Hello,

We sell survey equipment by catalogue to crop advisers, land surveyors and rural clinics. We want to add a fixed-wing drone that takes off and lands vertically, because few customers have a runway. We expect to sell 100 a year.

It carries a stabilised day and thermal camera that looks from the horizon to straight down, and 120° to each side. It must also lift a 5 kg payload; our boxes take four M4 screws, on a rectangle 50 mm across and 40 mm along the aircraft. Rate it for a take-off mass of 18 kg. Without payload, but with camera and battery, keep it under 10 kg.

Customers already charge our 22.2 V, 25.5 Ah pack: 210 × 90 × 64 mm, 2.6 kg, 255 A at most. Please use one. Propulsion is to be rated at 3,600 W in all. We need cruise at 70 to 90 km/h, and 90 minutes in the air with the camera alone.

Assembled, it may span 2.8 m and measure 1.7 m long over everything. It travels in an estate car, so no piece may exceed 1.1 m. One person should have it ready in ten minutes without a toolbox.

It works from farm tracks and grass, in dust and light showers, and touches down at up to 1 m/s. Someone beside it must be able to make every propeller safe by hand.

Regards,
Product manager, field instruments

## Design

**What the flights ask**

1. **Loads.** The pieces add up to about 9.1 kg, still to be weighed, so 14.1 kg or 138 N with the payload. Each lift mount is sized for 50 N. For the tail I take 35 N across each slope: 383 Pa at 90 km/h × 0.092 m² × a coefficient of 1.

**Hover and cruise want different propellers**

2. **Four fixed lift rotors and a pusher.** Tilting rotors would save dead weight in cruise. But a 17 × 8 inch hover propeller at 6,600 rpm advances only 0.203 m × 110/s = 22 m/s, or 80 km/h, so it has almost no thrust left at cruise speed. A tail-sitter would turn the payload through 90° and stand its wing up in the wind. The 15 × 10 pusher advances 114 km/h at 7,500 rpm.

3. **Power.** Four 650 W lift motors and one of 1,000 W make 3,600 W. Ideal power for 50 N through a 432 mm disc is 590 W, so the 1,000 W peak needs 59% overall efficiency. A thrust test must confirm that. Currents peak at 4 × 45 + 59 = 239 A, plus the regulators, which is close to the pack's 255 A.

4. **Booms 760 mm apart.** The 457 mm rear discs then pass the pusher's disc by about 25 mm. Moving each boom in by 40 mm would make them cross.

**A wing that also carries the rotors**

5. **Span 2.5 m, area about 0.45 m².** At 70 km/h with the camera alone, the lift coefficient is 89 N / (232 Pa × 0.45 m²) = 0.85. A 2.8 m wing would still need about 1.2 with the payload at that speed, and its panels would grow to 1.08 m, almost the packing limit.

6. **Tubes of 7075.** One 18 × 1.9 spar crosses the pod. Two rotors per side at 50 N, 380 mm out, give 38 N m at the centre: 108 MPa. The 14 × 1.5 panel spars see about 38 N at 0.35 m in level loaded flight: 80 MPa. Carbon would be lighter, but these spars need one bend for sweep and dihedral, and drawn tube takes it at a 200 mm radius.

7. **Formed skins between printed ends.** Polycarbonate, 0.8 mm on the wing and 0.6 on the tail, is bonded over plywood ribs. Sintered PA12 makes the shapes with sockets and bosses. Injection tools for shells this size do not suit 100 a year.

**Four pieces for one car**

8. **Outer panels** plug their spars into the centre spar. A tapered tongue, an incidence pin and one coin-slotted screw hold each. With its spar, a panel is 929 mm long.

9. **The tail comes off with both rear booms.** An inverted V ties the booms together and steers pitch and yaw with two surfaces; a tailplane with twin fins needs three. A plain sliding joint with 0.1 mm of play over 30 mm would let the tail move 1.6 mm. So each boom has a pilot, a cone of 16° a side that releases freely, and a hand nut locked by an O-ring. The connector mates inside.

10. **Boom sizes.** The 25 × 0.8 front tube sees 50 N × 238 mm: 33 MPa. The 22 × 0.8 stub behind the wing sees 50 N × 201 mm plus 35 N × 538 mm: 106 MPa. Dowels clock the tubes, so no rotor relies on friction alone to stay upright.

**Balance, landing and the pusher's blades**

11. **Payload under the rotors.** Their centre is at y = 116.5 and the hard points are at 116. The battery lies forward on a sloping tray. I estimate the centre of gravity at y = 130, to be checked by balancing.

12. **Two short legs and two tail bumpers.** The aircraft stands 9.4° nose-up. The pusher's axis is then only 58 mm above the ground and its blades are 190 mm long, so an index sensor parks them level. Legs long enough to clear them would bend more.

**Moving surfaces and camera**

13. **Servos of 0.5 N m**, one per surface, with equal 16 mm arms. Full dynamic pressure across a ruddervator gives 383 × 0.313 × 0.06² / 2 = 0.22 N m; an aileron needs 0.15.

14. **A 96 mm ball on direct drives.** If 0.2 kg sits 5 mm off the tilt axis, it takes 0.01 N m of the motor's 0.06. Pan has 0.08 N m, mainly against bearing and slip-ring drag, to be measured. Rubber isolators carry the turret.

**Power and leads**

15. **Leads run inside wing and booms.** The battery feeds a power board, then five 60 A controllers. The lift controllers sit on finned plates under the centre wing. An arming switch cuts the signal supply of all five controllers. On the pod's shoulder it would lie 172 mm from the nearest lift disc in plan, so it sits in the left wing tip, 566 mm away. The wing plugs have nine pins, two for each arming lead, so that one loose contact does not stop the motors in flight.

**Making the pieces**

- PA12 sintering: pod, centre wings, panel ends, tail ends, control surfaces and camera housings. Hollow surfaces need powder holes; hinge bores are reamed.
- Vacuum forming: wing and tail skins, as open half shells.
- Laser cutting: plywood ribs, frames and decks; foam pads; 5052 camera plates.
- Sawing and jig drilling: booms and legs. The panel spars are bent.
- Turning and milling: 7075 couplers; 6061 motor mounts, hubs and controller plates.
- Bought: motors, propellers, servos, controllers, avionics, cameras, bearings and screws.

**Assembly and service**

1. Fit legs, lower deck and tray in the belly; bond on the back; add the tail cone with its motor.
2. Build the camera turret into the nose, then bond the nose on.
3. Pass the spar through the pod; fit the centre wings, front booms and lift controllers.
4. Put the power board and avionics in through the top hatch. They come out the same way.
5. Fit the arming switch in the left wing tip, close the panels and tail, then hang the surfaces and fit the servos behind their hatches. The propellers go on last.
6. In the field: plug in the tail, slide on the panels, load the battery, close the nose cover, and arm at the left wing tip last.

**Verdict against the brief**

The model that follows still lacks the changes called for here; the lift drives, the wing and the legs hold up its release.

- 5 kg payload: to be tested; 200 N of thrust against 138 N would be 1.4 to 1. I allow 125 A for loaded hover, or 125 × 22.2 / 4 = 690 W a motor, above the continuous rating, so it is limited to three minutes. Only about 50 mm is free under the mount: how deep are your boxes? Deeper ones need longer legs.
- 18 kg take-off: missed. 1.13 to 1 leaves too little for control. Each lift drive must give 1.4 × 177 / 4 = 62 N; larger propellers and motors have to be worked out within the pack's 255 A and the 3,600 W, and may push the booms apart.
- Under 10 kg: estimated 9.1 kg, to be weighed; the larger lift drives and wing and the sprung legs must fit in the 0.9 kg left.
- 2.8 × 1.7 m: met, 2.50 × 1.46 m.
- Pieces under 1.1 m: met, 929 mm, with the lift blades turned along the booms. Left across them, they make the tail 1.22 m wide.
- No toolbox: met, with a coin, if the payload's M4 screws are slotted too. Ten minutes: to be tested.
- One given pack: fitted, but its 255 A is only 4% above the estimated 245 A peak, which has to be measured and capped in the controllers. 3,600 W: met, 4 × 650 + 1,000.
- 70 to 90 km/h: to be tested with the camera alone. Missed with the payload, which needs a lift coefficient of 1.32 at 70 and 1.01 at 80; it should fly at 90, at 0.80. At 18 kg even that speed takes 177 / (383 × 0.45) = 1.03, so the wing must grow to 177 / (383 × 0.85) = 0.54 m². Holding 0.85 at 70 too would take 177 / (232 × 0.85) = 0.90 m² and more drag, and at 2.8 m span a wing 0.32 m deep, where the lift discs leave 0.29 m: will 90 km/h do with the payload?
- 90 minutes: estimated 100 of cruise, less what hover takes: at 60 A each minute costs 1 Ah, or about 4 of cruise. The drag and reserve behind this have to be worked out; to be tested with the larger wing and lift propellers, whose drag shortens it.
- Camera angles: met in travel, from the horizon to 90° down and 150° each way. Each foot stands 129° round, so it may show at the frame's edge at 120°; the new legs must keep out of the lens's field. The drive also tilts 30° up, but ahead the nose then blocks the view. Only pan and tilt are stabilised: may the picture bank with the aircraft? If not, it needs a roll axis.
- 1 m/s landing: missed on hard ground, even without the payload. If only the legs flex, 3.5 J in each gives about 1.4 kN and 840 MPa with it, and 2.3 J gives 680 MPa without; both are past yield. Hold descents to 0.5 m/s until drop tests; grass is to be tested. The legs must be sprung to take 18 kg × (1 m/s)² / 4 = 4.5 J each below yield; their travel has to be worked out, and comes off the 50 mm under the mount and the 31 mm under the camera ball, which is only 12 mm at a level touchdown.
- Showers and dust: to be tested. Covers have 0.3 mm seams without gaskets, and cooling air enters by a 3 mm gap round the camera's neck; gaskets and a baffle must be added.
- Safe by hand: met. The arming switch disarms all five motors from the left wing tip, 1,089 − 380 − 229 = 480 mm outside today's lift discs. On the pod it would be reached only between the front discs, 328 mm apart, and armed rotors at rest can start. So disarm at the tip before going to the nose, where pulling the battery plug isolates everything. While the rotors turn, use the radio's kill command.
- 100 a year: the processes need no injection tools, but the hours for two aircraft a week aren't worked out yet.
- Still open: a failed blade-parking sensor can cost a propeller, so it needs a second sensor or folding blades; and nose-up rotors push the aircraft backwards at lift-off until it levels, so the autopilot must raise the tail first.

design.py (build123d, millimetres) builds the pieces and their assembly, and ends with product, the parts list, where each made piece names the folder of its shop programs. Its other words: bodies: what moves as one, the first standing still; joins: how the copies of a body hold; joints: a tree, each at 0 in the pose drawn; stops: copies that meet at the end of a range; loops: pins that close a linkage; springs: their two ends; cables: drawn only; order: each copy with the way it comes from, and how far; show: about six seconds of the product at work; carries: the load of its use; yearly: how many are made in a year; spec: the ratings, loads, sizes and flows of such a product; drives: what moves each axis; tools: tool points with their payload; balances: it walks, flies, swims or balances. Part 1 of 4:

FILE: design.py
"""Fixed-wing VTOL survey drone: four lift rotors on twin booms, a pusher, an inverted-V tail and a ball camera.

Sizes are in the aircraft's frame: x to the left wing tip, y aft, z up, z = 0 through the booms.
STAND sets that frame on the floor, nose up, on the two legs and the two tail bumpers.
"""
import math
from collections import namedtuple
from functools import cache

from build123d import *


GLUE, SEAM = 0.15, 0.3  # bond line; gap round covers and hatches
SKIN, TAIL_SKIN, WALL = 0.8, 0.6, 1.0  # wing skins and sintered tail shells; tail skins; sintered wing shells
PLY, RIB_PLY = 3, 2
M25_CLEAR, M3_CLEAR, M4_CLEAR = 2.9, 3.4, 4.5
LEAD_IN = 0.5
TAP_CLEAR, TAP_PILOT, TAP_BOSS = 2.5, 1.8, 6  # for tapping screws 2.2

# Pod. Rows: y, half width, bottom, top, widest line, fullness above, fullness below
POD_ROWS = [(-281, 3, -53, -47, -50, 2, 2), (-279, 14, -59, -40, -50, 2, 2), (-269, 31, -67, -31, -49, 2, 2.2), (-247, 48, -73, -19, -47, 2, 2.4),
            (-200, 68, -80, -2, -44, 2.1, 2.7), (-143, 83, -85, 15, -40, 2.2, 2.8), (-60, 92, -94, 29, -34, 2.4, 2.7), (10, 92, -101, 32, -31, 2.5, 2.7),
            (90, 89, -105, 30, -31, 2.5, 2.7), (170, 79, -104, 20, -36, 2.4, 2.7), (240, 62, -99, 2, -45, 2.3, 2.5), (298, 43, -92, -17, -53, 2.1, 2.2),
            (335, 30, -85, -27, -56, 2, 2)]
POD_WALL, POD_RIM = 1.4, 3.2  # plain wall; wall at rims and ledges
POD_SPLIT, COVER_Z, ROOT_X = -44, -52, 118  # seams: nose to belly, cover to nose, back to centre wing
RIM_DEEP = 6  # the belly's thick rim, under the lap that the back is bonded on
ROOT_WALL, ROOT_RIB = 1.6, 4  # the wing roots carry the booms' twist into the pod
ROOT_WINDOWS = ((37, 28, 15), (106, 36, 11))  # y, width and height of the cable ways
ROOT_PEGS, ROOT_PEG_D, ROOT_PEG_L = ((-8, 2), (150, 3)), 8, 7  # y and z; they set the centre wing's incidence
ROOT_SLOT = (9.4, 8.2)  # length along y and height of each peg's slot
COWL_Y, COWL_LAP, COWL_SCREW_X = 278, 12, 22  # the cowl comes off with the cruise motor
HATCH_WIDE, HATCH_FROM, HATCH_TO, HATCH_LEDGE = 88, 90, 240, 4  # the power board and the upper deck pass its opening
HATCH_SCREWS = [(side * (HATCH_WIDE / 2 - 6), y) for side in (-1, 1) for y in (HATCH_FROM + 6, HATCH_TO - 6)]
MAGNETS, MAGNET_D, MAGNET_T = [(-17, -259), (17, -259)], 8, 3
CUP_Y, CUP_D, CUP_LIP, CUP_FLOOR = -73, 24, 3, 4.5  # finger cup in the nose cover: its lip overhangs, and its floor lies so far over the pack
LATCH_Y, LATCH_Z, LATCH_TRAVEL, KNOB_Z = 6, 22, 10, 32.6
BOLT_D, BOLT_NOSE, BOLT_FROM, BOLT_TO = 6, 1.5, -53, 15
SPRING_FITTED, SPRING_FREE, SPRING_D, SPRING_WIRE, SPRING_COILS = 25, 31, 5.5, 0.5, 16
RECEIVER_AT, RECEIVER_PITCH, RECEIVER_SINK = (-55, -138), 40, 6
SWITCH_AT, SWITCH_D, SWITCH_L = (650, 126), 7, 11  # in the left wing tip, well outside the lift discs; in the panel's frame
LAMP_AT, BLANK_AT, FITTING_D, FITTING_L = (196, 88), (-66, -24), 5, 5  # status lamp on the left wing; blanked hole in the right shoulder
PITOT_AT, PITOT_D, PITOT_STEM, PITOT_RISE, PITOT_REACH, PITOT_TUBE_D, PITOT_WALL, PITOT_TUBE_L = (82, -28, 15), 11, 8, 11, 40, 4, 0.8, 30
STATIC_Y, STATIC_Z, STATIC_L = 120, -66, 10  # a flush static port in each flank
ANTENNA_AT, ANTENNA_BOSS, ANTENNA_NUT, ANTENNA_L = (0, 298, -15.5), 6, 1.6, 206
LEG_FOOT, LEG_SPLAY, LEG_D, LEG_WALL, LEG_L, LEG_PIN, LEG_BOSS, LEG_BAND = (152, -20, -171), 39, 14, 1, 150, 138, 24, 28
PAYLOAD_Y, PAYLOAD_Z, PAYLOAD_HOLES, PAYLOAD_BOSS, PAYLOAD_INSERT = 116, -105, (50, 40), (12, 10), 8  # four M4 under the lift rotors' centre

# Inside the pod
LEG_RIB_T, LEG_RIB_X, LEG_RIB_R, LEG_RIB_VENT, LEG_SOCKET_D = 12, 58, 12, (44, 9, -83), 22
BATTERY, BATTERY_FROM, TRAY_SLOPE, TRAY_PAD = (90, 210, 64), 16, 9.5, 2
TRAY_WIDE, TRAY_FROM, TRAY_TO, TRAY_FRAME_Y, STRAPS = 92, 6, 238, 210, (30, 54)
STOP_WIDE, STOP_HIGH, LIP_HIGH, STOP_TABS, BATTERY_PLAY = 76, 28, 6, (44, 20), 1  # the pack lies between a lip and a stop; the tabs' pitch and width
SHOE_X, SHOE_T, SHOE_Y, SHOE_GAP, BATTERY_TIP = 25, 3, (170, 194), 1.8, 1.3  # shoes under the spar hold its rear down; it is tipped so many degrees to pass the lip
DECK_Z, DECK_FROM, DECK_TO, DECK_FRAMES = -73, 122, 284, ((150, 40), (250, 28))
BOARD, BOARD_CORNER, BOARD_Y, BOARD_HOLES, BOARD_RISE, UPPER_RISE = (78, 100, 2), 4, 176, (66, 88), 10, 30
POWER_PLUG, POWER_GRIP, POWER_PITCH, POWER_REACH, POWER_HOLE = (16, 18, 8.5), 10, 7.2, 15.4, 2.7  # XT60, lying; its pins stand so far from the edge
POWER_SOCKETS = [(1, -26), (1, 26), (-1, -26), (-1, 26), (-1, 0)]  # edge of the board and y: the lift controllers left and right, the cruise controller
TERMINALS, TERMINAL, LUG_T, LUG_D, LUG_L = ((27, -8.5), (27, 8.5)), (13, 13, 9), 1.5, 7, 18  # plus and minus of the battery, M6
TERMINAL_PINS, TERMINAL_HOLE = [(x, y) for x in (0, -4, 4) for y in (0, -4, 4)], 1.9
BOARD_PLUGS = {"autopilot": (-16, -44), "arming": (2, -44), "gimbal": (14, -44), "radio": (-16, 44), "servos": (10, 44)}
NOSE_DECK_AT, NOSE_DECK = (0, -222, -58), (56, 46)
SHELF_Z, GIMBAL_BOARD_AT = -31, (0, -74, -86)
AUTOPILOT, RADIO, GNSS, AIRSPEED, CURRENT_SENSOR = (60, 40, 16), (56, 28, 12), (40, 40, 9), (12, 20, 8), (14, 22, 12)
CRUISE_ESC, GIMBAL_BOARD, RECEIVER, MAIN_PLUG = (30, 52, 12), (34, 30, 6), (18, 48, 8), (30, 20, 16)
MAIN_GRIP, MAIN_PITCH, SERVO_SUPPLY, HOSE_Y = 20, 12, (28, 42, 9), (10, 9, 4)
BULLET_D, BULLET_IN, BULLET_OUT, CRUISE_PHASES = 4.5, 6, 7, [(x, -12) for x in (-10, 5, 11)]  # plugs of the motors' phases

# Wing. Rows: x, leading edge, trailing edge, height of the chord, thickness
CAMBER = 0.02
CENTRE_ROWS = [(45, -41, 216, -3, 46), (80, -40, 213, 0, 37), (118, -33, 207, 0, 30.5), (170, -27, 204, 0, 28), (300, -14, 204, 0, 26.5), (440, 0, 206, 0, 25)]
JOINT_X, DIHEDRAL = 440, 2.5
SPAR_Y, SPAR_Z, SPAR_D, SPAR_WALL = 70, 3.5, 18, 1.9
SPAR_STOP, GLUE_PORTS = 2, (160, 250, 340)  # the spar's sleeve ends on a shoulder, and is filled from below
JOINER_D, JOINER_WALL, JOINER_IN, JOINER_BEND_X, JOINER_BEND_R, JOINER_END = 14, 1.5, 130, 451, 200, (546, 116, 2.8)
TONGUE_Y, TONGUE_WIDE, TONGUE_L, TONGUE_Z, WING_SCREW_X, WING_SCREW_Z = 36, 16, 20, (-3, 5.5), 429, -8
TONGUE_NOSE, POCKET_LEAD, PIN_LEAD = (4, 2), 0.8, 1.5  # tapers that find a panel which is offered up to 4 degrees askew
PIN_Y, PIN_Z, PIN_D, PIN_L, PLUG_Y, PLUG = 148, 3, 5, 24, 118, (12, 16, 8)
ESC_X, ESC_BAYS, ESC_PLATE, ESC_HOLES, ESC = 280, ((32, -8.4, 0), (108, -5.8, 3.3)), (92, 36, 1.5), (84, 28), (60, 24, 9)
FINS, FIN_T, FIN_GAP, FIN_HIGH, LIFT_PHASES = 14, 1.2, 4, 8, (-6, 0, 6)
# Outer panel, in its own frame
PANEL_ROWS = [(0, 0, 206, 0, 25), (520, 70, 219, 0, 18)]
TIP_ROWS = [PANEL_ROWS[1], (590, 83, 221, 0, 16.5), (650, 100, 223, 0, 14.5), (710, 122, 225, 1.5, 12), (760, 145, 227, 6, 9.5), (790, 165, 228, 11, 7.5),
            (805, 182, 229, 14.5, 5.5), (811, 202, 230, 16, 3.5)]
SPIGOT = 12  # the skins lap so far over the end pieces
NOSE_LAP, NOSE_WALL, NOSE_SEAM = 10, 0.9, GLUE  # both skins are bonded to each other and on a strip inside the leading edge
COMPASS_AT, COMPASS = (110, 101), (22, 16, 5)  # in the underside, far from magnets and heavy leads

# Booms. Fairing rows as for the pod
BOOM_X, FRONT_BOOM_D, REAR_BOOM_D, BOOM_WALL = 380, 25, 22, 0.8
FAIRING_ROWS = [(-14, 14.3, -14.3, 14.3, 0, 2, 2), (2, 19, -14.6, 14.8, 0, 1.8, 1.8), (30, 25, -15, 15.5, 0, 1.7, 1.7), (110, 25, -15, 15.5, 0, 1.7, 1.7),
                (175, 21, -14.2, 14.5, 0, 1.7, 1.7), (225, 14.5, -13.4, 13.4, 0, 1.95, 1.95), (284, 13.2, -13.2, 13.2, 0, 2, 2)]
FRONT_BOOM, STUB_BOOM, REAR_BOOM = (-222, 34), (106, 308), (346, 862)  # from y, to y
BOOM_PINS, BOOM_PIN_D, BOOM_PIN_L, BOOM_PIN_HOLE = ((20, -14.6), (190, -13.6), (800, -12.7)), 3, 6, 3.1  # y and lower end; one clocks each tube in its socket
# Boom coupler, along its axis from the fairing's end
COUPLER_Y, SOCKET_L, SOCKET_D, COLLAR_D, COLLAR_L, COUPLER_BORE = 284.2, 56, 30, 32, 20, 18
CONE_D, CONE_SMALL, CONE_L, THREAD_L, COUPLER_PITCH = 25, 20.5, 8, 10, 1  # 16 degrees a side, so the cone lets go
PILOT_PLAY, THREAD_PLAY = 0.05, 0.08  # on diameter, before anodising: the pilot ahead of the cone; each thread from its basic size (6H, 6g)
WEB_T, WEB_BORE, KEY_WIDE, KEY_TO, INSERT_L, INSERT_GAP = 2.5, 14, 3, 8.5, 11, 0.5  # each connector insert seats on a web with a keyway; their faces stay apart
CONTACTS, CONTACT_L = [(-4.5, 0, 3.5), (0, 4.5, 3.5), (4.5, 0, 3.5), (-2, -4.5, 1), (0, -4.5, 1), (2, -4.5, 1)], 6  # x, y and diameter: three phases and the tail servo's lead
LOCK_RING, LOCK_GROOVE = (28, 1.5), 2.5  # O-ring in the thread's relief
FLANGE_D, FLANGE_T, SLEEVE_D, SLEEVE_L, NUT_D, NUT_L, NUT_LIP, NUT_SKIRT = 28.6, 3, 27.2, 44, 34, 19, 3, 3
SOCKET_PINS, SLEEVE_PINS = ((7, -1), (15, 1)), ((20, -1), (36, -1))  # place, and up or down

# Lift drives
FRONT_ROTOR_Y, REAR_ROTOR_Y, FRONT_MOTOR_Z, REAR_MOTOR_Z = -252, 485, -3.5, 16
Motor = namedtuple("Motor", "d high stator stack circle screw")
LIFT_MOTOR, CRUISE_MOTOR, MOTOR_BASE = Motor(47, 30, 41, 16, 25, 3), Motor(50, 42, 41, 25, 30, 4), 5
FRONT_PROP, REAR_PROP, PUSHER_PROP = (432, 203, 46), (457, 152, 41), (381, 254, 30)  # diameter, pitch, widest chord
PROP_HUB, PROP_SCREWS, PROP_PILOT, PARKED = 8, 12, 4, (0, 0, 0, 4)
SHAFT_END = 2.5  # the motor shaft's 4 mm end stands so far in the propeller's centre hole, and centres it
HUB_D, HUB_HIGH, HUB_BAR, HUB_SHAFT, HUB_FLATS, CAP_D, CAP_HIGH, CAP_SINK = 22, 9, (42, 11), 6, 4.4, 21, 8, 3.3
HOUSING_BALL, HOUSING_D, HOUSING_L, HOUSING_PIN, HOUSING_UNDER, HOUSING_FLOOR, HOUSING_POCKET, SHAFT_ROOM = 48, 29, 76, 42, -15, 4, 33, 9
LEAD_WELL_Y, LEAD_WELL_D, LEAD_WELL_DEEP = 18.5, 12, 5  # in the front motor's seat: the phases pass low under the bell's rim, and rain drains
M4_WASHER = (12, 1, 4.3)  # across, thick, bore
CLAMP, CLAMP_R, CLAMP_GAP, CLAMP_SCREWS, CLAMP_EAR, CLAMP_BACK, LEAD_HOLE, LEAD_HOLE_Y = (42, 46), 6, 0.5, (35, 30), 5, 2.5, 9, 17
SADDLE_NOTCH, CLAMP_FILLET = (8, 22, 2.5, 3.5), 1.5  # depth, width, roof and corner of the lightening notches
SADDLE_SEAT, SADDLE_TAP, SADDLE_DRILL = REAR_MOTOR_Z - 3.5, 8.5, 11  # motor screws' seat; depths of the clamp screws' holes
SADDLE_PIN_Y, GROMMET_L = -17, 8  # a dowel in the saddle stands in a hole of the boom and keeps the rotor upright
LIFT_PROP_HOLES = [(0, PROP_PILOT), (-PROP_SCREWS / 2, 3.1), (PROP_SCREWS / 2, 3.1)]

# Pusher
PUSHER_Z, FIREWALL_Y, FIREWALL_D, FIREWALL_T, FIREWALL_VENTS = -56, 316, 58, 6, 21
PUSHER_HUB, PUSHER_SHAFT, PUSHER_PARKED, SPINNER_D, SPINNER_L = 12, 8, 87, 24, 24
SPINNER_TAP, SPINNER_DRILL, SPINNER_BAR_Z, SPINNER_BAR_D = 11, 14, 19, 4  # depths of its thread; the tommy-bar hole

# Tail
TAIL_LE, TAIL_TE, TAIL_THICK, TAIL_SLOPE, TAIL_BEND_R, TAIL_STUB, RUDDER_SPAN = 787, 985, 18, 35, 90, 57, 316
SOCKET_ROWS = [(783, 13, -13, 13, 0, 2, 2), (880, 13, -13, 13, 0, 2, 2), (940, 11, -11, 11, 0, 2, 2), (975, 7.5, -7.5, 7.5, 0, 2, 2), (987, 4, -4, 4, 0, 2, 2)]
TAIL_SPAR_Y, TAIL_SPAR_D, TAIL_SPAR_WALL, TAIL_SPAR_IN = 822, 10, 0.5, 25
TAIL_TOP_WEBS = (TAIL_SPAR_Y, 870)
BUMPER_Y, BUMPER_Z, BUMPER_D = 968, -9, 10

# Control surfaces: from x, to x, hinge y and z, throw, ribs, servo x and y, the way its output points, skin
Surface = namedtuple("Surface", "x0 x1 y z throw ribs servo_x servo_y way skin")
AILERON = Surface(150, 520, 168, 2.4, 20, (290, 365, 440), 230, 120, 1, SKIN)
RUDDER = Surface(-RUDDER_SPAN / 2, RUDDER_SPAN / 2, 925, 0, 25, (-90, 90), -12, 877, -1, TAIL_SKIN)
SKIN_END, WEB_BACK, HINGE_D, HINGE_HOLE, HINGE_IN = 2.5, 9, 2, 2.25, 12  # ahead of the hinge: skin's edge, rear web; the hinge wire
KNUCKLE, PIVOT_BORE = 5, 2.05  # the end knuckles and the horn are reamed
FLAP_GAP, FLAP_END_GAP = 0.5, 1.5  # under the skins' edges; at each end, where the nylon grows from the middle hinge
PLIERS_D, PLIERS_DEEP = 6.5, 6  # room to grip a hinge wire's end
HINGE_LEAD = 0.5  # chamfer by which a hinge wire finds the far knuckle
HINGE_END_PLAY = 1  # the tail's hinge wire slides in its upper hole, so the spar takes the end load
ARM_X, ARM_L, ARM_T, LINK_PIN, CLEVIS_L, CLEVIS_THREAD, PUSHROD_D, PUSHROD_THREAD = 3, 16, 1.8, 2, 17, 7, 2, 10
SERVO, SERVO_LUGS, SERVO_LUG_T, BAY, BAY_CORNER = (30, 30, 10), ((-15, -10.2), (-15, 26.2)), 1.6, (-12, 8, 56, 44), 4
BAY_SCREWS = [(x, y) for x in (-36, 12) for y in (-10, 26)]

# Ball camera
BALL_Y, BALL_Z, BALL_D, BALL_WIDE, BALL_WALL, BALL_SPLIT, BALL_TILT = -142, -118, 96, 64, 1.6, -21, 60
WINDOWS, WINDOW_T = ((40, 17), (26, -30)), 1.5  # diameter, degrees above the line of sight
BALL_SCREWS = [(x, z) for x in (-22, 22) for z in (-28, 28)]
NECK_D, NECK_TOP, YOKE_GAP, CHEEK_X, CHEEK_CAP_D, CHEEK_CAP_X = 86, 53.5, 0.6, 37.5, 42, 41
PAN_MOTOR, TILT_MOTOR = (40, 14, 12.8, 20, 26), (35, 15, 5, 14, 19)  # diameter, height, bore, rotor's and stator's screw circles
GIMBAL_PLATE_T, ISOLATORS, ISOLATOR_D, ISOLATOR_H = 2, [(x, y) for x in (-54, 54) for y in (-20, 20)], 8, 8
TILT_BEARING, TRUNNION_FLANGE, TRUNNION_SCREWS, TRUNNION_BORE = (10, 19, 5), (24, 2), 18, 6  # bearing 6800
BEARING_SEAT = TILT_BEARING[1] + 0.04  # bonded in
CAMERA_BACK, CAMERA_PLATE, CAMERA_POSTS, DAY_Z, THERMAL_Z = 14, (26, 80, 2), (-36, 36), 12.5, -21
CAMERA_SCREWS = [(x, z) for z in (DAY_Z, THERMAL_Z) for x in (-7, 7)]
VIDEO_BOARD, VIDEO_Y = (26, 42, 8), 36
PAN_SCREW_SINK, LEAD_GROOVE, RING_COLLAR = 2.2, (6, 3.7), (12.4, 5)  # in the yoke's bridge: counterbores, width and depth of the cable way, the slip ring's driver
SLIP_HEAD, SLIP_BARREL, SLIP_ROTOR = (16, 6), (12.5, 8), (6, 13)  # diameter, and reach from the flange's face
TILT_RANGE, STOP_PIN, STOP_PIN_R, STOP_GROOVE, STOP_PAST = (-30, 90), (3, 8), 16, (4.2, 3), 3  # the ball's hard stops lie so many degrees past its range
CHEEK_IN, BRIDGE_Z, LEAD_X = BALL_WIDE / 2 + YOKE_GAP, BALL_D / 2 + YOKE_GAP, CHEEK_X + 2.3

# Frames
PANEL = Pos(JOINT_X, 0, 0) * Rot(0, -DIHEDRAL, 0)
SLOPE = Pos(BOOM_X, 0, 0) * Rot(0, TAIL_SLOPE, 0) * Pos(-TAIL_STUB - RUDDER_SPAN / 2, 0, 0)
TRAY = Pos(0, -120, -45) * Rot(-TRAY_SLOPE, 0, 0)
GIMBAL = Pos(0, BALL_Y, BALL_Z)
BALL = GIMBAL * Rot(BALL_TILT, 0, 0)
LEG = Pos(*LEG_FOOT) * Rot(0, -LEG_SPLAY, 0)
AFT, AHEAD, UNDER, OUTWARD = Rot(-90, 0, 0), Rot(90, 0, 0), Rot(180, 0, 0), Rot(0, 90, 0)  # turn a piece's z that way
COUPLER = Pos(BOOM_X, COUPLER_Y, 0) * AFT
PUSHER = Pos(0, FIREWALL_Y, PUSHER_Z) * AFT
FRONT_AXIS, REAR_AXIS = Pos(BOOM_X, FRONT_ROTOR_Y, 0), Pos(BOOM_X, REAR_ROTOR_Y, 0)
BASE_RUN, BASE_RISE = BUMPER_Y - LEG_FOOT[1], BUMPER_Z - LEG_FOOT[2]
GROUND_PITCH = math.degrees(math.atan2(BASE_RISE, BASE_RUN) + math.asin((LEG_D - BUMPER_D) / 2 / math.hypot(BASE_RUN, BASE_RISE)))
STAND = Pos(0, 0, LEG_D / 2) * Rot(-GROUND_PITCH, 0, 0) * Pos(0, -LEG_FOOT[1], -LEG_FOOT[2])


# ---------------------------------------------------------------- plain solids and lofts

def block(x0, x1, y0, y1, z0, z1):
    return Solid.make_box(x1 - x0, y1 - y0, z1 - z0, Plane((x0, y0, z0)))


def rod(start, end, d):
    run = Vector(end) - Vector(start)
    return Solid.make_cylinder(d / 2, run.length, Plane(start, z_dir=run))


def socket_bore(mouth, end, d, lead=LEAD_IN):
    """The room for a tube or pin, with a lead-in at its mouth."""
    run = Vector(end) - Vector(mouth)
    cone = Solid.make_cone(d / 2 + lead + 0.2, d / 2, lead + 0.2, Plane(Vector(mouth) - run.normalized() * 0.2, z_dir=run))
    return rod(Vector(mouth) - run.normalized() * 2, end, d) + cone


def taper_x(x0, x1, y, z, start, end):
    """A length along x whose width and height run from start to end."""
    with BuildPart() as taper:
        for x, size in ((x0, start), (x1, end)):
            with BuildSketch(Plane.YZ.offset(x)):
                with Locations((y, z)):
                    Rectangle(*size)
        loft()
    return taper.part


def slab_x(x0, x1):
    return block(x0, x1, -400, 1100, -300, 400)


def slab_y(y0, y1):
    return block(-600, 600, y0, y1, -300, 400)


def pad(x, y, width, length, z0, z1, r):
    """An upright prism with round corners."""
    with BuildPart() as prism:
        with BuildSketch(Plane((x, y, z0))):
            RectangleRounded(width, length, r)
        extrude(amount=z1 - z0)
    return prism.part


def eased(rows, count):
    """Rows at even steps, on curves that pass through the given ones and never overshoot them."""
    steps = [math.hypot(b[0] - a[0], max(abs(v - u) for u, v in zip(a[1:4], b[1:4]))) for a, b in zip(rows, rows[1:])]
    rates = [[(v - u) / h for u, v in zip(a, b)] for a, b, h in zip(rows, rows[1:], steps)]
    slopes = [rates[0], *([2 * p * q / (p + q) if p * q > 0 else 0 for p, q in zip(a, b)] for a, b in zip(rates, rates[1:])), rates[-1]]
    out = []
    for i in range(count):
        s, k = i * sum(steps) / (count - 1), 0
        while k < len(steps) - 1 and s > steps[k]:
            s, k = s - steps[k], k + 1
        t, h = s / steps[k], steps[k]
        out.append([(1 + 2 * t) * (1 - t) ** 2 * a + t * (1 - t) ** 2 * h * p + t * t * (3 - 2 * t) * b + t * t * (t - 1) * h * q
                    for a, b, p, q in zip(rows[k], rows[k + 1], slopes[k], slopes[k + 1])])
    return out


def hoop(y, half, bottom, top, mid, above, below):
    """A body's section across y: a superellipse, fuller or leaner above and below its widest line."""
    points = []
    for k in range(24):
        c, s = math.sin(k * math.tau / 24), -math.cos(k * math.tau / 24)
        n, high = (above, top - mid) if s > 0 else (below, mid - bottom)
        r = (abs(c) ** n + abs(s) ** n) ** (-1 / n)
        points.append(Vector(half * c * r, y, mid + high * s * r))
    return Wire([Edge.make_spline(points, periodic=True, parameters=list(range(25)))])


def hull(rows, count, wall=0.0):
    """A smooth body along y; with wall, the room inside it, which is open at the rear."""
    rows = eased(rows, count)
    if wall:
        inner = []
        for a, row, b in zip(rows[:1] + rows, rows, rows[1:] + rows[-1:]):
            lean = [math.atan2(b[i] - a[i], b[0] - a[0]) for i in (1, 2, 3)]
            y, half, bottom, top = row[:4]
            shift = wall * math.sin(lean[0])
            inset = [(wall - shift * math.sin(way * angle)) / math.cos(angle) for way, angle in zip((1, -1, 1), lean)]
            inner.append((y + shift, half - inset[0], bottom + inset[1], top - inset[2], *row[4:]))
        rows = inner[:-1] + [(rows[-1][0] + 1, *inner[-1][1:])]
    return Solid.make_loft([hoop(*row) for row in rows])


def foil_point(u, side, chord, thick, camber):
    """A point of a four-digit aerofoil with a trailing edge 1.2 thick; u runs from nose to tail."""
    half = 5 * thick * (0.2969 * math.sqrt(u) - 0.126 * u - 0.3516 * u ** 2 + 0.2843 * u ** 3 - 0.1036 * u ** 4) + 0.6 * u
    line = (0.8 * u - u * u) / 0.16 if u < 0.4 else (0.2 + 0.8 * u - u * u) / 0.36
    return Vector(0, chord * u, chord * camber * line + side * half)


def foil(x, le, te, z, thick, wall=0.0, camber=CAMBER):
    """A wing's section across x; with wall, the room inside it."""
    def point(u, side):
        p = foil_point(u, side, te - le, thick, camber)
        run = (foil_point(u + 1e-6, side, te - le, thick, camber) - p).normalized()
        return Vector(x, le, z) + p + Vector(0, run.Z, -run.Y) * side * wall

    end = 1.0
    while wall and (point(end, 1) - point(end, -1)).Z < 1.5:
        end -= 0.002
    stations = [end * (1 - math.cos(k * math.pi / 28)) for k in range(1, 15)]
    points = [*(point(u, 1) for u in stations[::-1]), Vector(x, le + wall, z), *(point(u, -1) for u in stations)]
    curve = Edge.make_spline(points, parameters=list(range(len(points))))
    return Wire([curve, Edge.make_line(curve @ 1, curve @ 0)])


@cache
def pod(wall=0.0):
    return hull(POD_ROWS, 44, wall)


@cache
def centre_wing(wall=0.0):
    return Solid.make_loft([foil(*row, wall) for row in eased(CENTRE_ROWS, 14)])


@cache
def wing_tip(wall=0.0):
    rows = eased(TIP_ROWS, 20)
    return Solid.make_loft([foil(*row, wall) for row in (rows[:13] if wall else rows)])


def row_of(surface, x):
    """The section at x of the outer panel or of a tail slope: x, leading edge, trailing edge, height, thickness."""
    if surface is RUDDER:
        return x, TAIL_LE, TAIL_TE, 0, TAIL_THICK
    root, tip = PANEL_ROWS
    return tuple(a + (b - a) * x / tip[0] for a, b in zip(root, tip))


def section_of(surface, x, wall=0.0):
    return foil(*row_of(surface, x), wall, camber=0 if surface is RUDDER else CAMBER)


def heights(surface, x, y):
    """Lower and upper face of that section at y."""
    _, le, te, _, thick = row_of(surface, x)
    return [foil_point((y - le) / (te - le), side, te - le, thick, 0 if surface is RUDDER else CAMBER).Z for side in (-1, 1)]


@cache
def panel(surface, wall=0.0):
    """The straight part of the outer wing or of a tail slope, run on past both ends."""
    return Solid.make_loft([section_of(surface, x, wall) for x in (min(surface.x0, 0) - 60, surface.x1 + 60)], ruled=True)


def seat(body, x, y, side=1):
    """The frame on a body's upper (1) or lower (-1) face at x, y, its z pointing out."""
    hits = body.find_intersection_points(Axis((x, y, 0), (0, 0, 1)))
    point, normal = max(hits, key=lambda hit: side * hit[0].Z)
    return Plane(point, x_dir=Vector(0, 1, 0).cross(normal) * side, z_dir=normal).location


def post(place, d, z0, z1):
    """A round post along the z of a frame."""
    return place * rod((0, 0, z0), (0, 0, z1), d)


def ring(count, d, start=45):
    return [(d / 2 * math.cos(math.radians(start + 360 * k / count)), d / 2 * math.sin(math.radians(start + 360 * k / count))) for k in range(count)]


def corners(width, length):
    return [(x * width / 2, y * length / 2) for x in (-1, 1) for y in (-1, 1)]


def other_hand(shape):
    return shape.mirror(Plane.YZ)


def twin(place, symmetric="x"):
    """The place on the right side of what has that place on the left: a mirrored piece, or one that is symmetric in its own x, y or z."""
    plane = Plane(place)
    x, z = (Vector(-v.X, v.Y, v.Z) for v in (plane.x_dir, plane.z_dir))
    origin = Vector(-plane.origin.X, plane.origin.Y, plane.origin.Z)
    return Plane(origin, x_dir=-x if symmetric == "x" else x, z_dir=-z if symmetric == "z" else z).location


# ---------------------------------------------------------------- pod

def hatch_seats():
    return [seat(pod(), x, y) for x, y in HATCH_SCREWS]


def cowl_seats():
    return [seat(pod(), x, COWL_Y + COWL_LAP / 2, side) for side in (1, -1) for x in (-COWL_SCREW_X, COWL_SCREW_X)]


def hatch_outline(grow):
    return pad(0, (HATCH_FROM + HATCH_TO) / 2, HATCH_WIDE + 2 * grow, HATCH_TO - HATCH_FROM + 2 * grow, -25, 60, 8 + grow)


def switch_seat():
    """In the outer panel's frame."""
    return seat(wing_tip(), *SWITCH_AT)


def receiver_seat():
    return seat(pod(), *RECEIVER_AT)


def lamp_seat():
    return seat(centre_wing(), *LAMP_AT)


def blank_seat():
    return seat(pod(), *BLANK_AT)


def static_seat():
    """On the left flank, its z pointing out."""
    point, normal = max(pod().find_intersection_points(Axis((0, STATIC_Y, STATIC_Z), (1, 0, 0))), key=lambda hit: hit[0].X)
    return Plane(point, x_dir=Vector(0, 0, 1).cross(normal), z_dir=normal).location


def payload_seats():
    return [Pos(x, PAYLOAD_Y + y, PAYLOAD_Z) * UNDER for x, y in corners(*PAYLOAD_HOLES)]


def root_windows(x0, x1):
    """Cable ways through a rib of the centre wing, ahead of and behind the spar."""
    return [Rot(0, 90, 0) * pad(-3, y, high, wide, x0, x1, 4) for y, wide, high in ROOT_WINDOWS]


def peg_slot(y, z):
    """Through the wing root's rib, with a lead-in: the spar locates the centre wing, and the peg bears only up and down."""
    with BuildPart() as slot:
        for amount, taper in ((-ROOT_RIB - 1, 0), (2 * LEAD_IN, -45)):
            with BuildSketch(Plane.YZ.offset(ROOT_X - LEAD_IN)):
                with Locations((y, z)):
                    SlotOverall(*ROOT_SLOT)
            extrude(amount=amount, taper=taper)
    return slot.part


def pod_top():
    """What lies above the seam at which the back seats on the belly's rim."""
    return block(-200, 200, -100, 400, SHELF_Z, 100)


@cache
def cowl_spigot():
    """The ring at the pod's end that the cowl slides on, with its screw bosses."""
    with BuildPart() as spigot_ring:
        add([pod(POD_WALL / 2) & slab_y(COWL_Y - 4, COWL_Y), pod(POD_WALL + 0.2) & slab_y(COWL_Y - 1, COWL_Y + COWL_LAP)])
        add((pod(POD_RIM) & slab_y(COWL_Y - 5, COWL_Y + COWL_LAP + 1)).cut(*[post(place, TAP_BOSS + 1, -7.5, 0) for place in cowl_seats()]), mode=Mode.SUBTRACT)
        add([post(place, TAP_PILOT, -9, 1) for place in cowl_seats()], mode=Mode.SUBTRACT)
    return spigot_ring.part


def leg_rib():
    """Runs from socket to socket under the battery tray, which is bonded on it; cooling air passes its vent."""
    wide, high, vent_z = LEG_RIB_VENT
    with BuildPart() as tie:
        add(block(-100, 100, LEG_FOOT[1] - LEG_RIB_T / 2, LEG_FOOT[1] + LEG_RIB_T / 2, -110, SHELF_Z - 2))
        add(TRAY * AHEAD * pad(0, 50 - TRAY_PAD - PLY, 2 * LEG_RIB_X, 100, -TRAY_TO, 0, LEG_RIB_R), mode=Mode.SUBTRACT)
        add(AHEAD * pad(0, vent_z, wide, high, -50, 50, high / 2 - 0.1), mode=Mode.SUBTRACT)
    return tie.part


def make_pod_belly():
    """From the nose to the cowl, with the leg sockets, the payload's hard points, two shelves and a lap for the back."""
    leg_boss = LEG * Compound([rod((0, 0, 100), (0, 0, LEG_L + 2), LEG_SOCKET_D), block(-5, 5, -LEG_BOSS / 2, LEG_BOSS / 2, LEG_PIN - 5, LEG_PIN + 5)])
    left = [*leg_boss.solids(), post(static_seat(), PITOT_TUBE_D + 4, -6, 2),
            block(50, 100, POD_SPLIT + 3, 22, SHELF_Z - 2.5, SHELF_Z)]  # shelf for the battery socket and the sensors
    (across, along), (boss_d, boss_high) = PAYLOAD_HOLES, PAYLOAD_BOSS
    rib_top = PAYLOAD_Z + boss_high - 1
    floor_ribs = [*(block(-70, 70, PAYLOAD_Y + y - 1.2, PAYLOAD_Y + y + 1.2, -110, rib_top) for y in (-along / 2, along / 2)),
                  *(block(x - 1.2, x + 1.2, PAYLOAD_Y - along / 2, PAYLOAD_Y + along / 2, -110, rib_top - 1) for x in (-across / 2, across / 2))]
    kept = [*left, *map(other_hand, left), leg_rib()]
    band = lambda grow: slab_y(LEG_FOOT[1] - LEG_BAND / 2 - grow, LEG_FOOT[1] + LEG_BAND / 2 + grow)  # a thicker wall takes the legs' load
    lap = lambda grow, z0, z1: block(-120, 120, POD_SPLIT + 2 - grow, COWL_Y - 2 + grow, SHELF_Z + z0, SHELF_Z + z1)
    with BuildPart() as belly:
        add(pod() & slab_y(POD_SPLIT, COWL_Y))
        add(pod_top(), mode=Mode.SUBTRACT)
        add(pod(POD_WALL).cut(*kept, *floor_ribs, lap(0, -RIM_DEEP, 1), band(0)), mode=Mode.SUBTRACT)
        add((pod(POD_RIM) & band(1)).cut(*kept), mode=Mode.SUBTRACT)
        add(pod(POD_WALL + GLUE) & lap(0, -1, 5) & slab_y(POD_SPLIT, COWL_Y - 5))
        add((pod(POD_RIM) & lap(1, -RIM_DEEP - 1, 6)).cut(*kept), mode=Mode.SUBTRACT)
        add([post(place, boss_d, -boss_high, 0) for place in payload_seats()])
        add([post(place, 5, -PAYLOAD_INSERT - 0.8, 1) for place in payload_seats()], mode=Mode.SUBTRACT)  # heat-set inserts M4
        ways = [post(LEG, LEG_D + 2 * GLUE, 90, LEG_L), LEG * rod((0, -LEG_BOSS / 2 - 1, LEG_PIN), (0, LEG_BOSS / 2 + 1, LEG_PIN), M3_CLEAR),
                post(static_seat(), PITOT_TUBE_D + 0.2, -STATIC_L, 1)]
        add([*ways, *map(other_hand, ways)], mode=Mode.SUBTRACT)
        add(cowl_spigot() - pod_top())
    return belly.part


def make_motor_cowl():
    """The pod's tail cone, with the firewall's seat and the antenna's boss."""
    boss = post(Pos(*ANTENNA_AT), 13, -ANTENNA_BOSS, 0)
    with BuildPart() as cowl:
        add([pod() & slab_y(COWL_Y, 400), boss])
        add(pod(POD_WALL).cut(slab_y(FIREWALL_Y - FIREWALL_T, FIREWALL_Y + 3), boss), mode=Mode.SUBTRACT)
        add([post(PUSHER, FIREWALL_D + 2 * GLUE, -FIREWALL_T - 1, 0), post(PUSHER, FIREWALL_D - 4, -1, 4)], mode=Mode.SUBTRACT)
        add([post(place, TAP_CLEAR, -3, 1) for place in cowl_seats()], mode=Mode.SUBTRACT)
        add(post(Pos(*ANTENNA_AT), 6.7, -ANTENNA_BOSS - 1, 1), mode=Mode.SUBTRACT)  # SMA bulkhead socket
    return cowl.part


def battery_shoe():
    """Hangs from the roof round the spar; the pack's rear slides in under its ramp."""
    front, rear = ((TRAY * Pos(0, y, BATTERY[2] + SHOE_GAP)).position for y in SHOE_Y)
    with BuildPart() as shoe:
        with BuildSketch(Plane.YZ.offset(SHOE_X)):
            Polygon((front.Y - 8, 40), (front.Y - 8, front.Z + 8), (front.Y, front.Z), (rear.Y, rear.Z), (rear.Y, 40), align=None)
        extrude(amount=SHOE_T / 2, both=True)
    return shoe.part


def make_pod_back():
    """The pod's upper half, with the wing roots, the spar's sleeves, the battery's shoes and the latch's guide."""
    root = centre_wing() & slab_x(0, ROOT_X)
    root_room = centre_wing(ROOT_WALL) & block(50, ROOT_X - ROOT_RIB, POD_SPLIT + 12, 300, -50, 50)
    sleeve = [rod((56, SPAR_Y, SPAR_Z), (ROOT_X, SPAR_Y, SPAR_Z), SPAR_D + 4), block(56, ROOT_X, SPAR_Y - 1.5, SPAR_Y + 1.5, SPAR_Z, 40), battery_shoe()]
    rim = lambda grow: block(-120, 120, POD_SPLIT - 1, POD_SPLIT + 14 + grow, SHELF_Z + 8 - grow, 60)  # stiffens the open end
    guide_end = BOLT_TO + SPRING_FITTED + 2
    boss = post(Pos(*PITOT_AT), PITOT_D + 1, -9, 0)
    kept = [*sleeve, *map(other_hand, sleeve), boss,
            rod((0, POD_SPLIT - 1, LATCH_Z), (0, guide_end, LATCH_Z), BOLT_D + 4), block(-4.5, 4.5, POD_SPLIT - 1, guide_end, LATCH_Z, 40)]
    with BuildPart() as back:
        add(pod() & slab_y(POD_SPLIT, COWL_Y) & pod_top())
        add([root, other_hand(root)])
        add(boss)
        add(pod(POD_WALL).cut(*kept, hatch_outline(5), rim(0)), mode=Mode.SUBTRACT)
        add((pod(POD_RIM) & rim(1)).cut(*kept), mode=Mode.SUBTRACT)
        add([root_room.cut(*kept), other_hand(root_room).cut(*kept)], mode=Mode.SUBTRACT)
        # top hatch: ledge, recess, opening and screw bosses
        add((hatch_outline(5) & pod(POD_RIM)).cut(*[post(place, TAP_BOSS + 1, -7, 0) for place in hatch_seats()]), mode=Mode.SUBTRACT)
        add(hatch_outline(SEAM) - pod(POD_WALL + 0.1), mode=Mode.SUBTRACT)
        add(hatch_outline(-HATCH_LEDGE).cut(*[post(place, TAP_BOSS + 1, -7, 9) for place in hatch_seats()]), mode=Mode.SUBTRACT)
        add([post(place, TAP_PILOT, -8, 1) for place in hatch_seats()], mode=Mode.SUBTRACT)
        # spar, cables and the centre wings' pegs
        add(rod((-ROOT_X - 1, SPAR_Y, SPAR_Z), (ROOT_X + 1, SPAR_Y, SPAR_Z), SPAR_D + 2 * GLUE), mode=Mode.SUBTRACT)
        ways = [*root_windows(ROOT_X - ROOT_RIB - 1, ROOT_X + 1), *(peg_slot(y, z) for y, z in ROOT_PEGS)]
        add([*ways, *map(other_hand, ways)], mode=Mode.SUBTRACT)
        # latch bore with a powder hole, and the knob's slot
        add(rod((0, POD_SPLIT - 1, LATCH_Z), (0, BOLT_TO + SPRING_FITTED, LATCH_Z), BOLT_D + 0.3), mode=Mode.SUBTRACT)
        add(rod((0, BOLT_TO, LATCH_Z), (0, guide_end + 1, LATCH_Z), 3), mode=Mode.SUBTRACT)
        add(pad(0, LATCH_Y + LATCH_TRAVEL / 2, 5.4, LATCH_TRAVEL + 5, LATCH_Z, 40, 2.45), mode=Mode.SUBTRACT)
        # pitot mast, blanked hole
        add([post(Pos(*PITOT_AT), PITOT_STEM + 2 * GLUE, -10, 1), post(blank_seat(), FITTING_D + 0.2, -FITTING_L - 1, 1)], mode=Mode.SUBTRACT)
        add(cowl_spigot() & pod_top())
    return back.part


def isolator_top():
    return BALL_Z + NECK_TOP + PAN_MOTOR[1]


def make_pod_nose():
    """The tub under the cover, with the camera's well."""
    post_top = isolator_top() - ISOLATOR_H
    x, y, z = NOSE_DECK_AT
    kept = [*(rod((px, BALL_Y + py, -100), (px, BALL_Y + py, post_top), 9) for px, py in ISOLATORS),
            *(rod((mx, my, -80), (mx, my, COVER_Z + 1), MAGNET_D + 3) for mx, my in MAGNETS),
            *(block(rx - 1, rx + 1, y - 20, y + 20, -100, z - PLY) for rx in (-20, 20)),  # bearers of the nose deck
            *(block(rx - 1.5, rx + 1.5, GIMBAL_BOARD_AT[1] - 14, GIMBAL_BOARD_AT[1] + 14, -100, GIMBAL_BOARD_AT[2]) for rx in (-12, 12)),
            rod((0, BALL_Y, -100), (0, BALL_Y, -76), NECK_D + 10),  # collar of the well
            slab_y(POD_SPLIT - 8, POD_SPLIT + 1)]
    lower = block(-120, 120, -300, POD_SPLIT - GLUE, -120, COVER_Z)
    with BuildPart() as nose:
        add(pod() & lower)
        add(pod(POD_WALL).cut(*kept), mode=Mode.SUBTRACT)
        add(pod(POD_WALL + GLUE) & block(-120, 120, POD_SPLIT - 2, POD_SPLIT + 8, -120, COVER_Z - 8))  # lap into the body
        add(pod(POD_RIM) & slab_y(POD_SPLIT - 9, POD_SPLIT + 9), mode=Mode.SUBTRACT)
        add(rod((0, BALL_Y, -100), (0, BALL_Y, -70), NECK_D + 6), mode=Mode.SUBTRACT)  # cooling air comes in round the yoke
        add([rod((px, BALL_Y + py, post_top - 7), (px, BALL_Y + py, post_top), 4) for px, py in ISOLATORS], mode=Mode.SUBTRACT)
        add([rod((mx, my, COVER_Z - MAGNET_T), (mx, my, COVER_Z), MAGNET_D + 2 * GLUE) for mx, my in MAGNETS], mode=Mode.SUBTRACT)
    return nose.part


def make_nose_cover():
    """Located by a lip along each side, held by two magnets in front and the latch behind; a finger lifts it by the lip of its cup."""
    edge = POD_SPLIT - SEAM
    screws = [receiver_seat() * Pos(0, s * RECEIVER_PITCH / 2, 0) for s in (-1, 1)]
    floor = Plane(TRAY * Pos(0, 0, BATTERY[2] + CUP_FLOOR))
    cup = Plane(floor.intersect(Axis((0, CUP_Y, 0), (0, 0, 1))), z_dir=floor.z_dir).location
    lips = block(-120, 120, -240, POD_SPLIT - 12, COVER_Z - 4, COVER_Z + 5)
    kept = [*(rod((x, y, COVER_Z - 1), (x, y, 0), MAGNET_D + 3) for x, y in MAGNETS), *(post(place, 9, -RECEIVER_SINK, 2) for place in screws),
            block(-7, 7, BOLT_FROM - 1, edge + 1, LATCH_Z - 6, 40), lips, post(cup, CUP_D + 2 * (CUP_LIP + POD_WALL), -POD_WALL, 30)]
    with BuildPart() as cover:
        add(pod() & block(-120, 120, -300, edge, COVER_Z, 60))
        add(pod(POD_WALL).cut(*kept), mode=Mode.SUBTRACT)
        add(pod(POD_WALL + 0.25) & lips)
        add(pod(POD_RIM) & block(-120, 120, -241, POD_SPLIT - 11, COVER_Z - 5, COVER_Z + 6), mode=Mode.SUBTRACT)
        add([post(cup, CUP_D, 0, 30), post(cup, CUP_D + 2 * CUP_LIP, 0, 30) & pod(POD_WALL + 0.25)], mode=Mode.SUBTRACT)
        add(socket_bore((0, edge, LATCH_Z), (0, BOLT_FROM - 2, LATCH_Z), BOLT_D + 0.8), mode=Mode.SUBTRACT)
        add([rod((x, y, COVER_Z), (x, y, COVER_Z + MAGNET_T), MAGNET_D + 2 * GLUE) for x, y in MAGNETS], mode=Mode.SUBTRACT)
        add([post(place, d, z, 2) for place in screws for d, z in ((M3_CLEAR, -8), (6.2, -2))], mode=Mode.SUBTRACT)
    return cover.part


def make_top_hatch():
    with BuildPart() as hatch:
        add(pod() & hatch_outline(0))
        add(pod(POD_WALL), mode=Mode.SUBTRACT)
        add([post(place, TAP_CLEAR, -3, 1) for place in hatch_seats()], mode=Mode.SUBTRACT)
    return hatch.part


def make_latch_bolt():
    """Along z from its nose."""
    with BuildPart() as bolt:
        Cylinder(BOLT_D / 2, BOLT_TO - BOLT_FROM, align=(Align.CENTER, Align.CENTER, Align.MIN))
        chamfer(bolt.edges().sort_by(Axis.Z)[0], BOLT_NOSE)
        add(rod((0, -4, LATCH_Y - BOLT_FROM), (0, 4, LATCH_Y - BOLT_FROM), 3), mode=Mode.SUBTRACT)  # M3
    return bolt.part


def latch_knob_outline():
    neck = KNOB_Z - LATCH_Z - BOLT_D / 2
    return [(1.6, 0), (2.5, 0), (2.5, neck), (7, neck), (7, neck + 2), (6, neck + 3), (1.6, neck + 3)]


def make_latch_knob():
    """Stands on the bolt; its neck runs in the pod's slot."""
    with BuildPart() as knob:
        with BuildSketch(Plane.XZ):
            Polygon(*latch_knob_outline(), align=None)
        revolve(axis=Axis.Z)
    return knob.part


def make_latch_spring():
    return make_tube(SPRING_D, SPRING_WIRE, SPRING_FITTED)


def make_pitot_mast():
    """An elbow that holds the pitot tube into the wind, with the hose inside."""
    with BuildPart() as mast:
        with BuildLine() as path:
            FilletPolyline((0, 0, 0), (0, 0, PITOT_RISE), (0, -PITOT_REACH, PITOT_RISE), radius=PITOT_RISE - 1)
        with BuildSketch():
            Circle(PITOT_D / 2)
            Circle(PITOT_TUBE_D / 2 + 0.1, mode=Mode.SUBTRACT)
        sweep(path=path.line)
        with BuildSketch():
            Circle(PITOT_STEM / 2)
            Circle(PITOT_TUBE_D / 2 + 0.1, mode=Mode.SUBTRACT)
        extrude(amount=-8)
        chamfer(mast.edges().filter_by(GeomType.CIRCLE).group_by(Axis.Y)[0].sort_by(SortBy.RADIUS)[-1], 2)
    return mast.part


def make_tube(d, wall, length):
    with BuildPart() as tube:
        with BuildSketch():
            Circle(d / 2)
            Circle(d / 2 - wall, mode=Mode.SUBTRACT)
        extrude(amount=length)
    return tube.part


def make_pitot_tube():
    """The hose is pushed into its bore and sealed."""
    return make_tube(PITOT_TUBE_D, PITOT_WALL, PITOT_TUBE_L)


def make_static_port():
    """Flush with the flank; the two ports are joined, so that sideslip cancels."""
    return make_tube(PITOT_TUBE_D, PITOT_WALL, STATIC_L)


def make_leg():
    with BuildPart() as leg:
        add(make_tube(LEG_D, LEG_WALL, LEG_L))
        add(rod((0, -LEG_D, LEG_PIN), (0, LEG_D, LEG_PIN), M3_CLEAR), mode=Mode.SUBTRACT)
    return leg.part


# Plywood inside the pod. Each lies flat on its own z = 0.

def floor_frame_place(frame, y, top):
    """A frame that stands across the belly under a deck: its y points up, its top edge at y = 0."""
    return frame * Pos(0, y + PLY / 2, top) * AHEAD


def tray_frame_place():
    return floor_frame_place(TRAY, TRAY_FRAME_Y, -TRAY_PAD - PLY)


def deck_frame_place(k):
    return floor_frame_place(Pos(), DECK_FRAMES[k][0], DECK_Z - PLY)


def floor_frame(place, half):
    """Its lower edge follows the belly; cooling air and cables pass its window."""
    room = place.inverse() * pod(POD_WALL)
    floor = lambda x: max(min(hit.Y for hit, _ in room.find_intersection_points(Axis((x, 0, z), (0, 1, 0)))) for z in (0, PLY)) + 0.08
    belly = [(half * k / 4, floor(half * k / 4)) for k in range(-4, 5)]
    deep = -belly[4][1]
    with BuildPart() as frame:
        with BuildSketch():
            with BuildLine():
                Spline(belly)
                Polyline(belly[-1], (half, 0), (-half, 0), belly[0])
            make_face()
            with Locations((0, -deep / 2 + 0.5)):
                SlotOverall(half * 1.1, deep - 12, mode=Mode.SUBTRACT)
        extrude(amount=PLY)
    return frame.part


def make_rear_tray_frame():
    return floor_frame(tray_frame_place(), TRAY_WIDE / 2)


def make_front_deck_frame():
    return floor_frame(deck_frame_place(0), DECK_FRAMES[0][1])


def make_rear_deck_frame():
    return floor_frame(deck_frame_place(1), DECK_FRAMES[1][1])


def stop_faces():
    """The rear faces of the lip and of the stop, along the tray."""
    return BATTERY_FROM - BATTERY_PLAY, BATTERY_FROM + BATTERY[1] + PLY


def make_battery_tray():
    pitch, tab = STOP_TABS
    with BuildPart() as tray:
        with BuildSketch():
            with Locations((0, (TRAY_FROM + TRAY_TO) / 2)):
                RectangleRounded(TRAY_WIDE, TRAY_TO - TRAY_FROM, 6)
            with Locations(*[(x, y - PLY / 2) for x in (-pitch / 2, pitch / 2) for y in stop_faces()]):
                Rectangle(tab + 0.2, PLY + 0.2, mode=Mode.SUBTRACT)
            with Locations(*[(x, y) for x in (-21, 21) for y in (55, 132, 182)]):
                RectangleRounded(24, 40, 8, mode=Mode.SUBTRACT)
        extrude(amount=PLY)
    return tray.part


def end_stop(high, window=None):
    """Stands on the tray on two tabs."""
    pitch, tab = STOP_TABS
    with BuildPart() as stop:
        with BuildSketch():
            with Locations((0, high / 2)):
                Rectangle(STOP_WIDE, high)
                if window:
                    SlotOverall(*window, mode=Mode.SUBTRACT)
            with Locations((-pitch / 2, -PLY / 2), (pitch / 2, -PLY / 2)):
                Rectangle(tab, PLY)
        extrude(amount=PLY)
    return stop.part


def make_battery_stop():
    return end_stop(STOP_HIGH, (44, 12))


def make_battery_lip():
    return end_stop(LIP_HIGH)


def foam_pad(width, length, thick):
    with BuildPart() as foam:
        with BuildSketch():
            RectangleRounded(width, length, 3)
        extrude(amount=thick)
    return foam.part


def make_battery_pad():
    return foam_pad(BATTERY[0] - 4, BATTERY[1] - 4, TRAY_PAD)


def make_autopilot_damper():
    return foam_pad(56, 36, 3)

def make_lower_deck():
    with BuildPart() as deck:
        with BuildSketch() as plan:
            Polygon((-44, DECK_FROM), (44, DECK_FROM), (44, 226), (24, DECK_TO), (-24, DECK_TO), (-44, 226), align=None)
            fillet(plan.vertices(), 5)
            with Locations((0, BOARD_Y)):
                with Locations(*corners(*BOARD_HOLES)):
                    Circle(M3_CLEAR / 2, mode=Mode.SUBTRACT)
                with Locations((0, 8)):
                    RectangleRounded(52, 44, 8, mode=Mode.SUBTRACT)
        extrude(amount=PLY)
    return deck.part


def make_upper_deck():
    with BuildPart() as deck:
        with BuildSketch():
            RectangleRounded(*BOARD[:2], 6)
            with Locations(*corners(*BOARD_HOLES)):
                Circle(M3_CLEAR / 2, mode=Mode.SUBTRACT)
        extrude(amount=PLY)
    return deck.part


def make_nose_deck():
    with BuildPart() as deck:
        with BuildSketch():
            RectangleRounded(*NOSE_DECK, 8)
        extrude(amount=PLY)
    return deck.part


def make_firewall():
    with BuildPart() as wall:
        with BuildSketch():
            Circle(FIREWALL_D / 2)
            Circle(5.5, mode=Mode.SUBTRACT)  # the shaft's end, and the lead of its index sensor
            with Locations(*ring(4, CRUISE_MOTOR.circle, 0)):
                Circle(M4_CLEAR / 2, mode=Mode.SUBTRACT)
            with Locations(*ring(4, 2 * FIREWALL_VENTS)):
                Circle(4.5, mode=Mode.SUBTRACT)  # cooling air and the phase leads
        extrude(amount=FIREWALL_T)
    return wall.part


def make_power_board():
    with BuildPart() as board:
        with BuildSketch():
            RectangleRounded(*BOARD[:2], BOARD_CORNER)
            with Locations(*corners(*BOARD_HOLES)):
                Circle(1.6, mode=Mode.SUBTRACT)
            with Locations(*[(edge * (BOARD[0] / 2 - POWER_REACH), y + pole * POWER_PITCH / 2) for edge, y in POWER_SOCKETS for pole in (-1, 1)]):
                Circle(POWER_HOLE / 2, mode=Mode.SUBTRACT)
            with Locations(*TERMINALS):
                with Locations(*TERMINAL_PINS):
                    Circle(TERMINAL_HOLE / 2, mode=Mode.SUBTRACT)
        extrude(amount=BOARD[2])
    return board.part


# ---------------------------------------------------------------- centre wing

def esc_places():
    """The inner faces of the two controller plates under the left centre wing."""
    return [Pos(ESC_X, y, z) * Rot(slope, 0, 0) for y, z, slope in ESC_BAYS]


def boom_pin_place(k):
    y, z = BOOM_PINS[k]
    return Pos(BOOM_X, y, z)


def boom_pin_hole(k):
    return post(boom_pin_place(k), BOOM_PIN_HOLE, -2, BOOM_PIN_L)


@cache
def centre_wing_half():
    """Shell, ribs and boom fairing in one, with the sockets that tie both booms to the spar."""
    on_boom = lambda y0, y1, d: rod((BOOM_X, y0, 0), (BOOM_X, y1, 0), d)
    plate_x, plate_y, plate_t = ESC_PLATE
    kept = [slab_x(204.5, 206), rod((0, SPAR_Y, SPAR_Z), (JOINT_X, SPAR_Y, SPAR_Z), SPAR_D + 2.6), block(0, JOINT_X, SPAR_Y - 0.6, SPAR_Y + 0.6, -20, 30),
            on_boom(-20, 30, FRONT_BOOM_D + 4), on_boom(100, 220, REAR_BOOM_D + 4), block(BOOM_X - 17, BOOM_X + 17, 26, 114, -20, 30),
            block(JOINT_X - TONGUE_L - 3, JOINT_X, TONGUE_Y - 11, TONGUE_Y + 11, -20, 30), rod((JOINT_X - 16, PIN_Y, PIN_Z), (JOINT_X, PIN_Y, PIN_Z), PIN_D + 4),
            block(JOINT_X - PLUG[0], JOINT_X, PLUG_Y - 10, PLUG_Y + 10, -20, 30),
            *(place * block(-plate_x / 2 - 3, plate_x / 2 + 3, -plate_y / 2 - 3, plate_y / 2 + 3, -5, 2) for place in esc_places()),
            *(post(place * Pos(x, y), TAP_BOSS, 0, 6) for place in esc_places() for x, y in corners(*ESC_HOLES)), *(post(Pos(x, SPAR_Y), 5, -20, 0) for x in GLUE_PORTS)]
    peg = turned([(0, -ROOT_PEG_L), (ROOT_PEG_D / 2 - 1, -ROOT_PEG_L), (ROOT_PEG_D / 2, 2 - ROOT_PEG_L), (ROOT_PEG_D / 2, 1), (0, 1)])
    with BuildPart() as wing:
        add(centre_wing() & slab_x(ROOT_X + GLUE, JOINT_X + 1))
        add(Pos(BOOM_X, 0, 0) * hull(FAIRING_ROWS, 20))
        add((centre_wing(WALL) & slab_x(ROOT_X + ROOT_RIB, JOINT_X - 2.5)).cut(*kept), mode=Mode.SUBTRACT)
        add([Pos(ROOT_X, y, z) * OUTWARD * peg for y, z in ROOT_PEGS])
        add(socket_bore((ROOT_X + GLUE, SPAR_Y, SPAR_Z), (JOINT_X - SPAR_STOP, SPAR_Y, SPAR_Z), SPAR_D + 2 * GLUE), mode=Mode.SUBTRACT)
        add(socket_bore((JOINT_X, SPAR_Y, SPAR_Z), (JOINT_X - SPAR_STOP - 1, SPAR_Y, SPAR_Z), JOINER_D + 0.6), mode=Mode.SUBTRACT)
        add([post(Pos(x, SPAR_Y), 2, -20, 0) for x in GLUE_PORTS], mode=Mode.SUBTRACT)
        add([*root_windows(ROOT_X - 1, ROOT_X + ROOT_RIB + 1), *root_windows(203, 208)], mode=Mode.SUBTRACT)
        # boom sockets; the leads leave them sideways, on each side of the spar
        for mouth, end, d in ((FAIRING_ROWS[0][0], FRONT_BOOM[1], FRONT_BOOM_D), (FAIRING_ROWS[-1][0], STUB_BOOM[0], REAR_BOOM_D)):
            add(socket_bore((BOOM_X, mouth, 0), (BOOM_X, end, 0), d + 2 * GLUE), mode=Mode.SUBTRACT)
        add([on_boom(30, 55, 19), on_boom(85, 110, 17), boom_pin_hole(0), boom_pin_hole(1)], mode=Mode.SUBTRACT)
        add([Rot(0, 90, 0) * pad(-2, y, 13, 19, BOOM_X - 19, BOOM_X + 19, 4) for y in (45, 95.5)], mode=Mode.SUBTRACT)
        # controller bays
        for place in esc_places():
            add(place * pad(0, 0, plate_x + 2 * SEAM, plate_y + 2 * SEAM, -8, 0, 4), mode=Mode.SUBTRACT)
            add(place * pad(0, 0, plate_x - 17, plate_y - 8, -1, 3, 3), mode=Mode.SUBTRACT)
            add([post(place * Pos(x, y), TAP_PILOT, -1, 7) for x, y in corners(*ESC_HOLES)], mode=Mode.SUBTRACT)
        # face for the outer panel: tongue pocket and its screw, incidence hole, servo socket
        wide, high, flare = TONGUE_WIDE + 0.4, TONGUE_Z[1] - TONGUE_Z[0] + 0.3, POCKET_LEAD + 0.2
        add(block(JOINT_X - TONGUE_L - 1, JOINT_X + 1, TONGUE_Y - wide / 2, TONGUE_Y + wide / 2, TONGUE_Z[0], TONGUE_Z[0] + high), mode=Mode.SUBTRACT)
        add(taper_x(JOINT_X - POCKET_LEAD, JOINT_X + 0.2, TONGUE_Y, TONGUE_Z[0] + high / 2, (wide, high), (wide + 2 * flare, high + 2 * flare)), mode=Mode.SUBTRACT)
        add([post(Pos(WING_SCREW_X, TONGUE_Y), M4_CLEAR, -20, 0), post(Pos(WING_SCREW_X, TONGUE_Y), 17, -20, WING_SCREW_Z)], mode=Mode.SUBTRACT)
        add(socket_bore((JOINT_X, PIN_Y, PIN_Z), (JOINT_X - 17, PIN_Y, PIN_Z), PIN_D + 0.25, PIN_LEAD), mode=Mode.SUBTRACT)
        add(plug_pocket(JOINT_X - PLUG[0] - 1, JOINT_X + 1), mode=Mode.SUBTRACT)
    return wing.part


def make_centre_wing_left():
    with BuildPart() as wing:
        add(centre_wing_half())
        add(post(lamp_seat(), FITTING_D + 0.2, -FITTING_L - 1, 1), mode=Mode.SUBTRACT)
    return wing.part


def make_centre_wing_right():
    return other_hand(centre_wing_half())


def plug_pocket(x0, x1):
    return block(x0, x1, PLUG_Y - PLUG[1] / 2 - 0.1, PLUG_Y + PLUG[1] / 2 + 0.1, SPAR_Z - PLUG[2] / 2 - 0.1, SPAR_Z + PLUG[2] / 2 + 0.1)


def make_centre_spar():
    """Reamed at both ends for the panel spars."""
    return make_tube(SPAR_D, SPAR_WALL, 2 * (JOINT_X - SPAR_STOP) - 1)
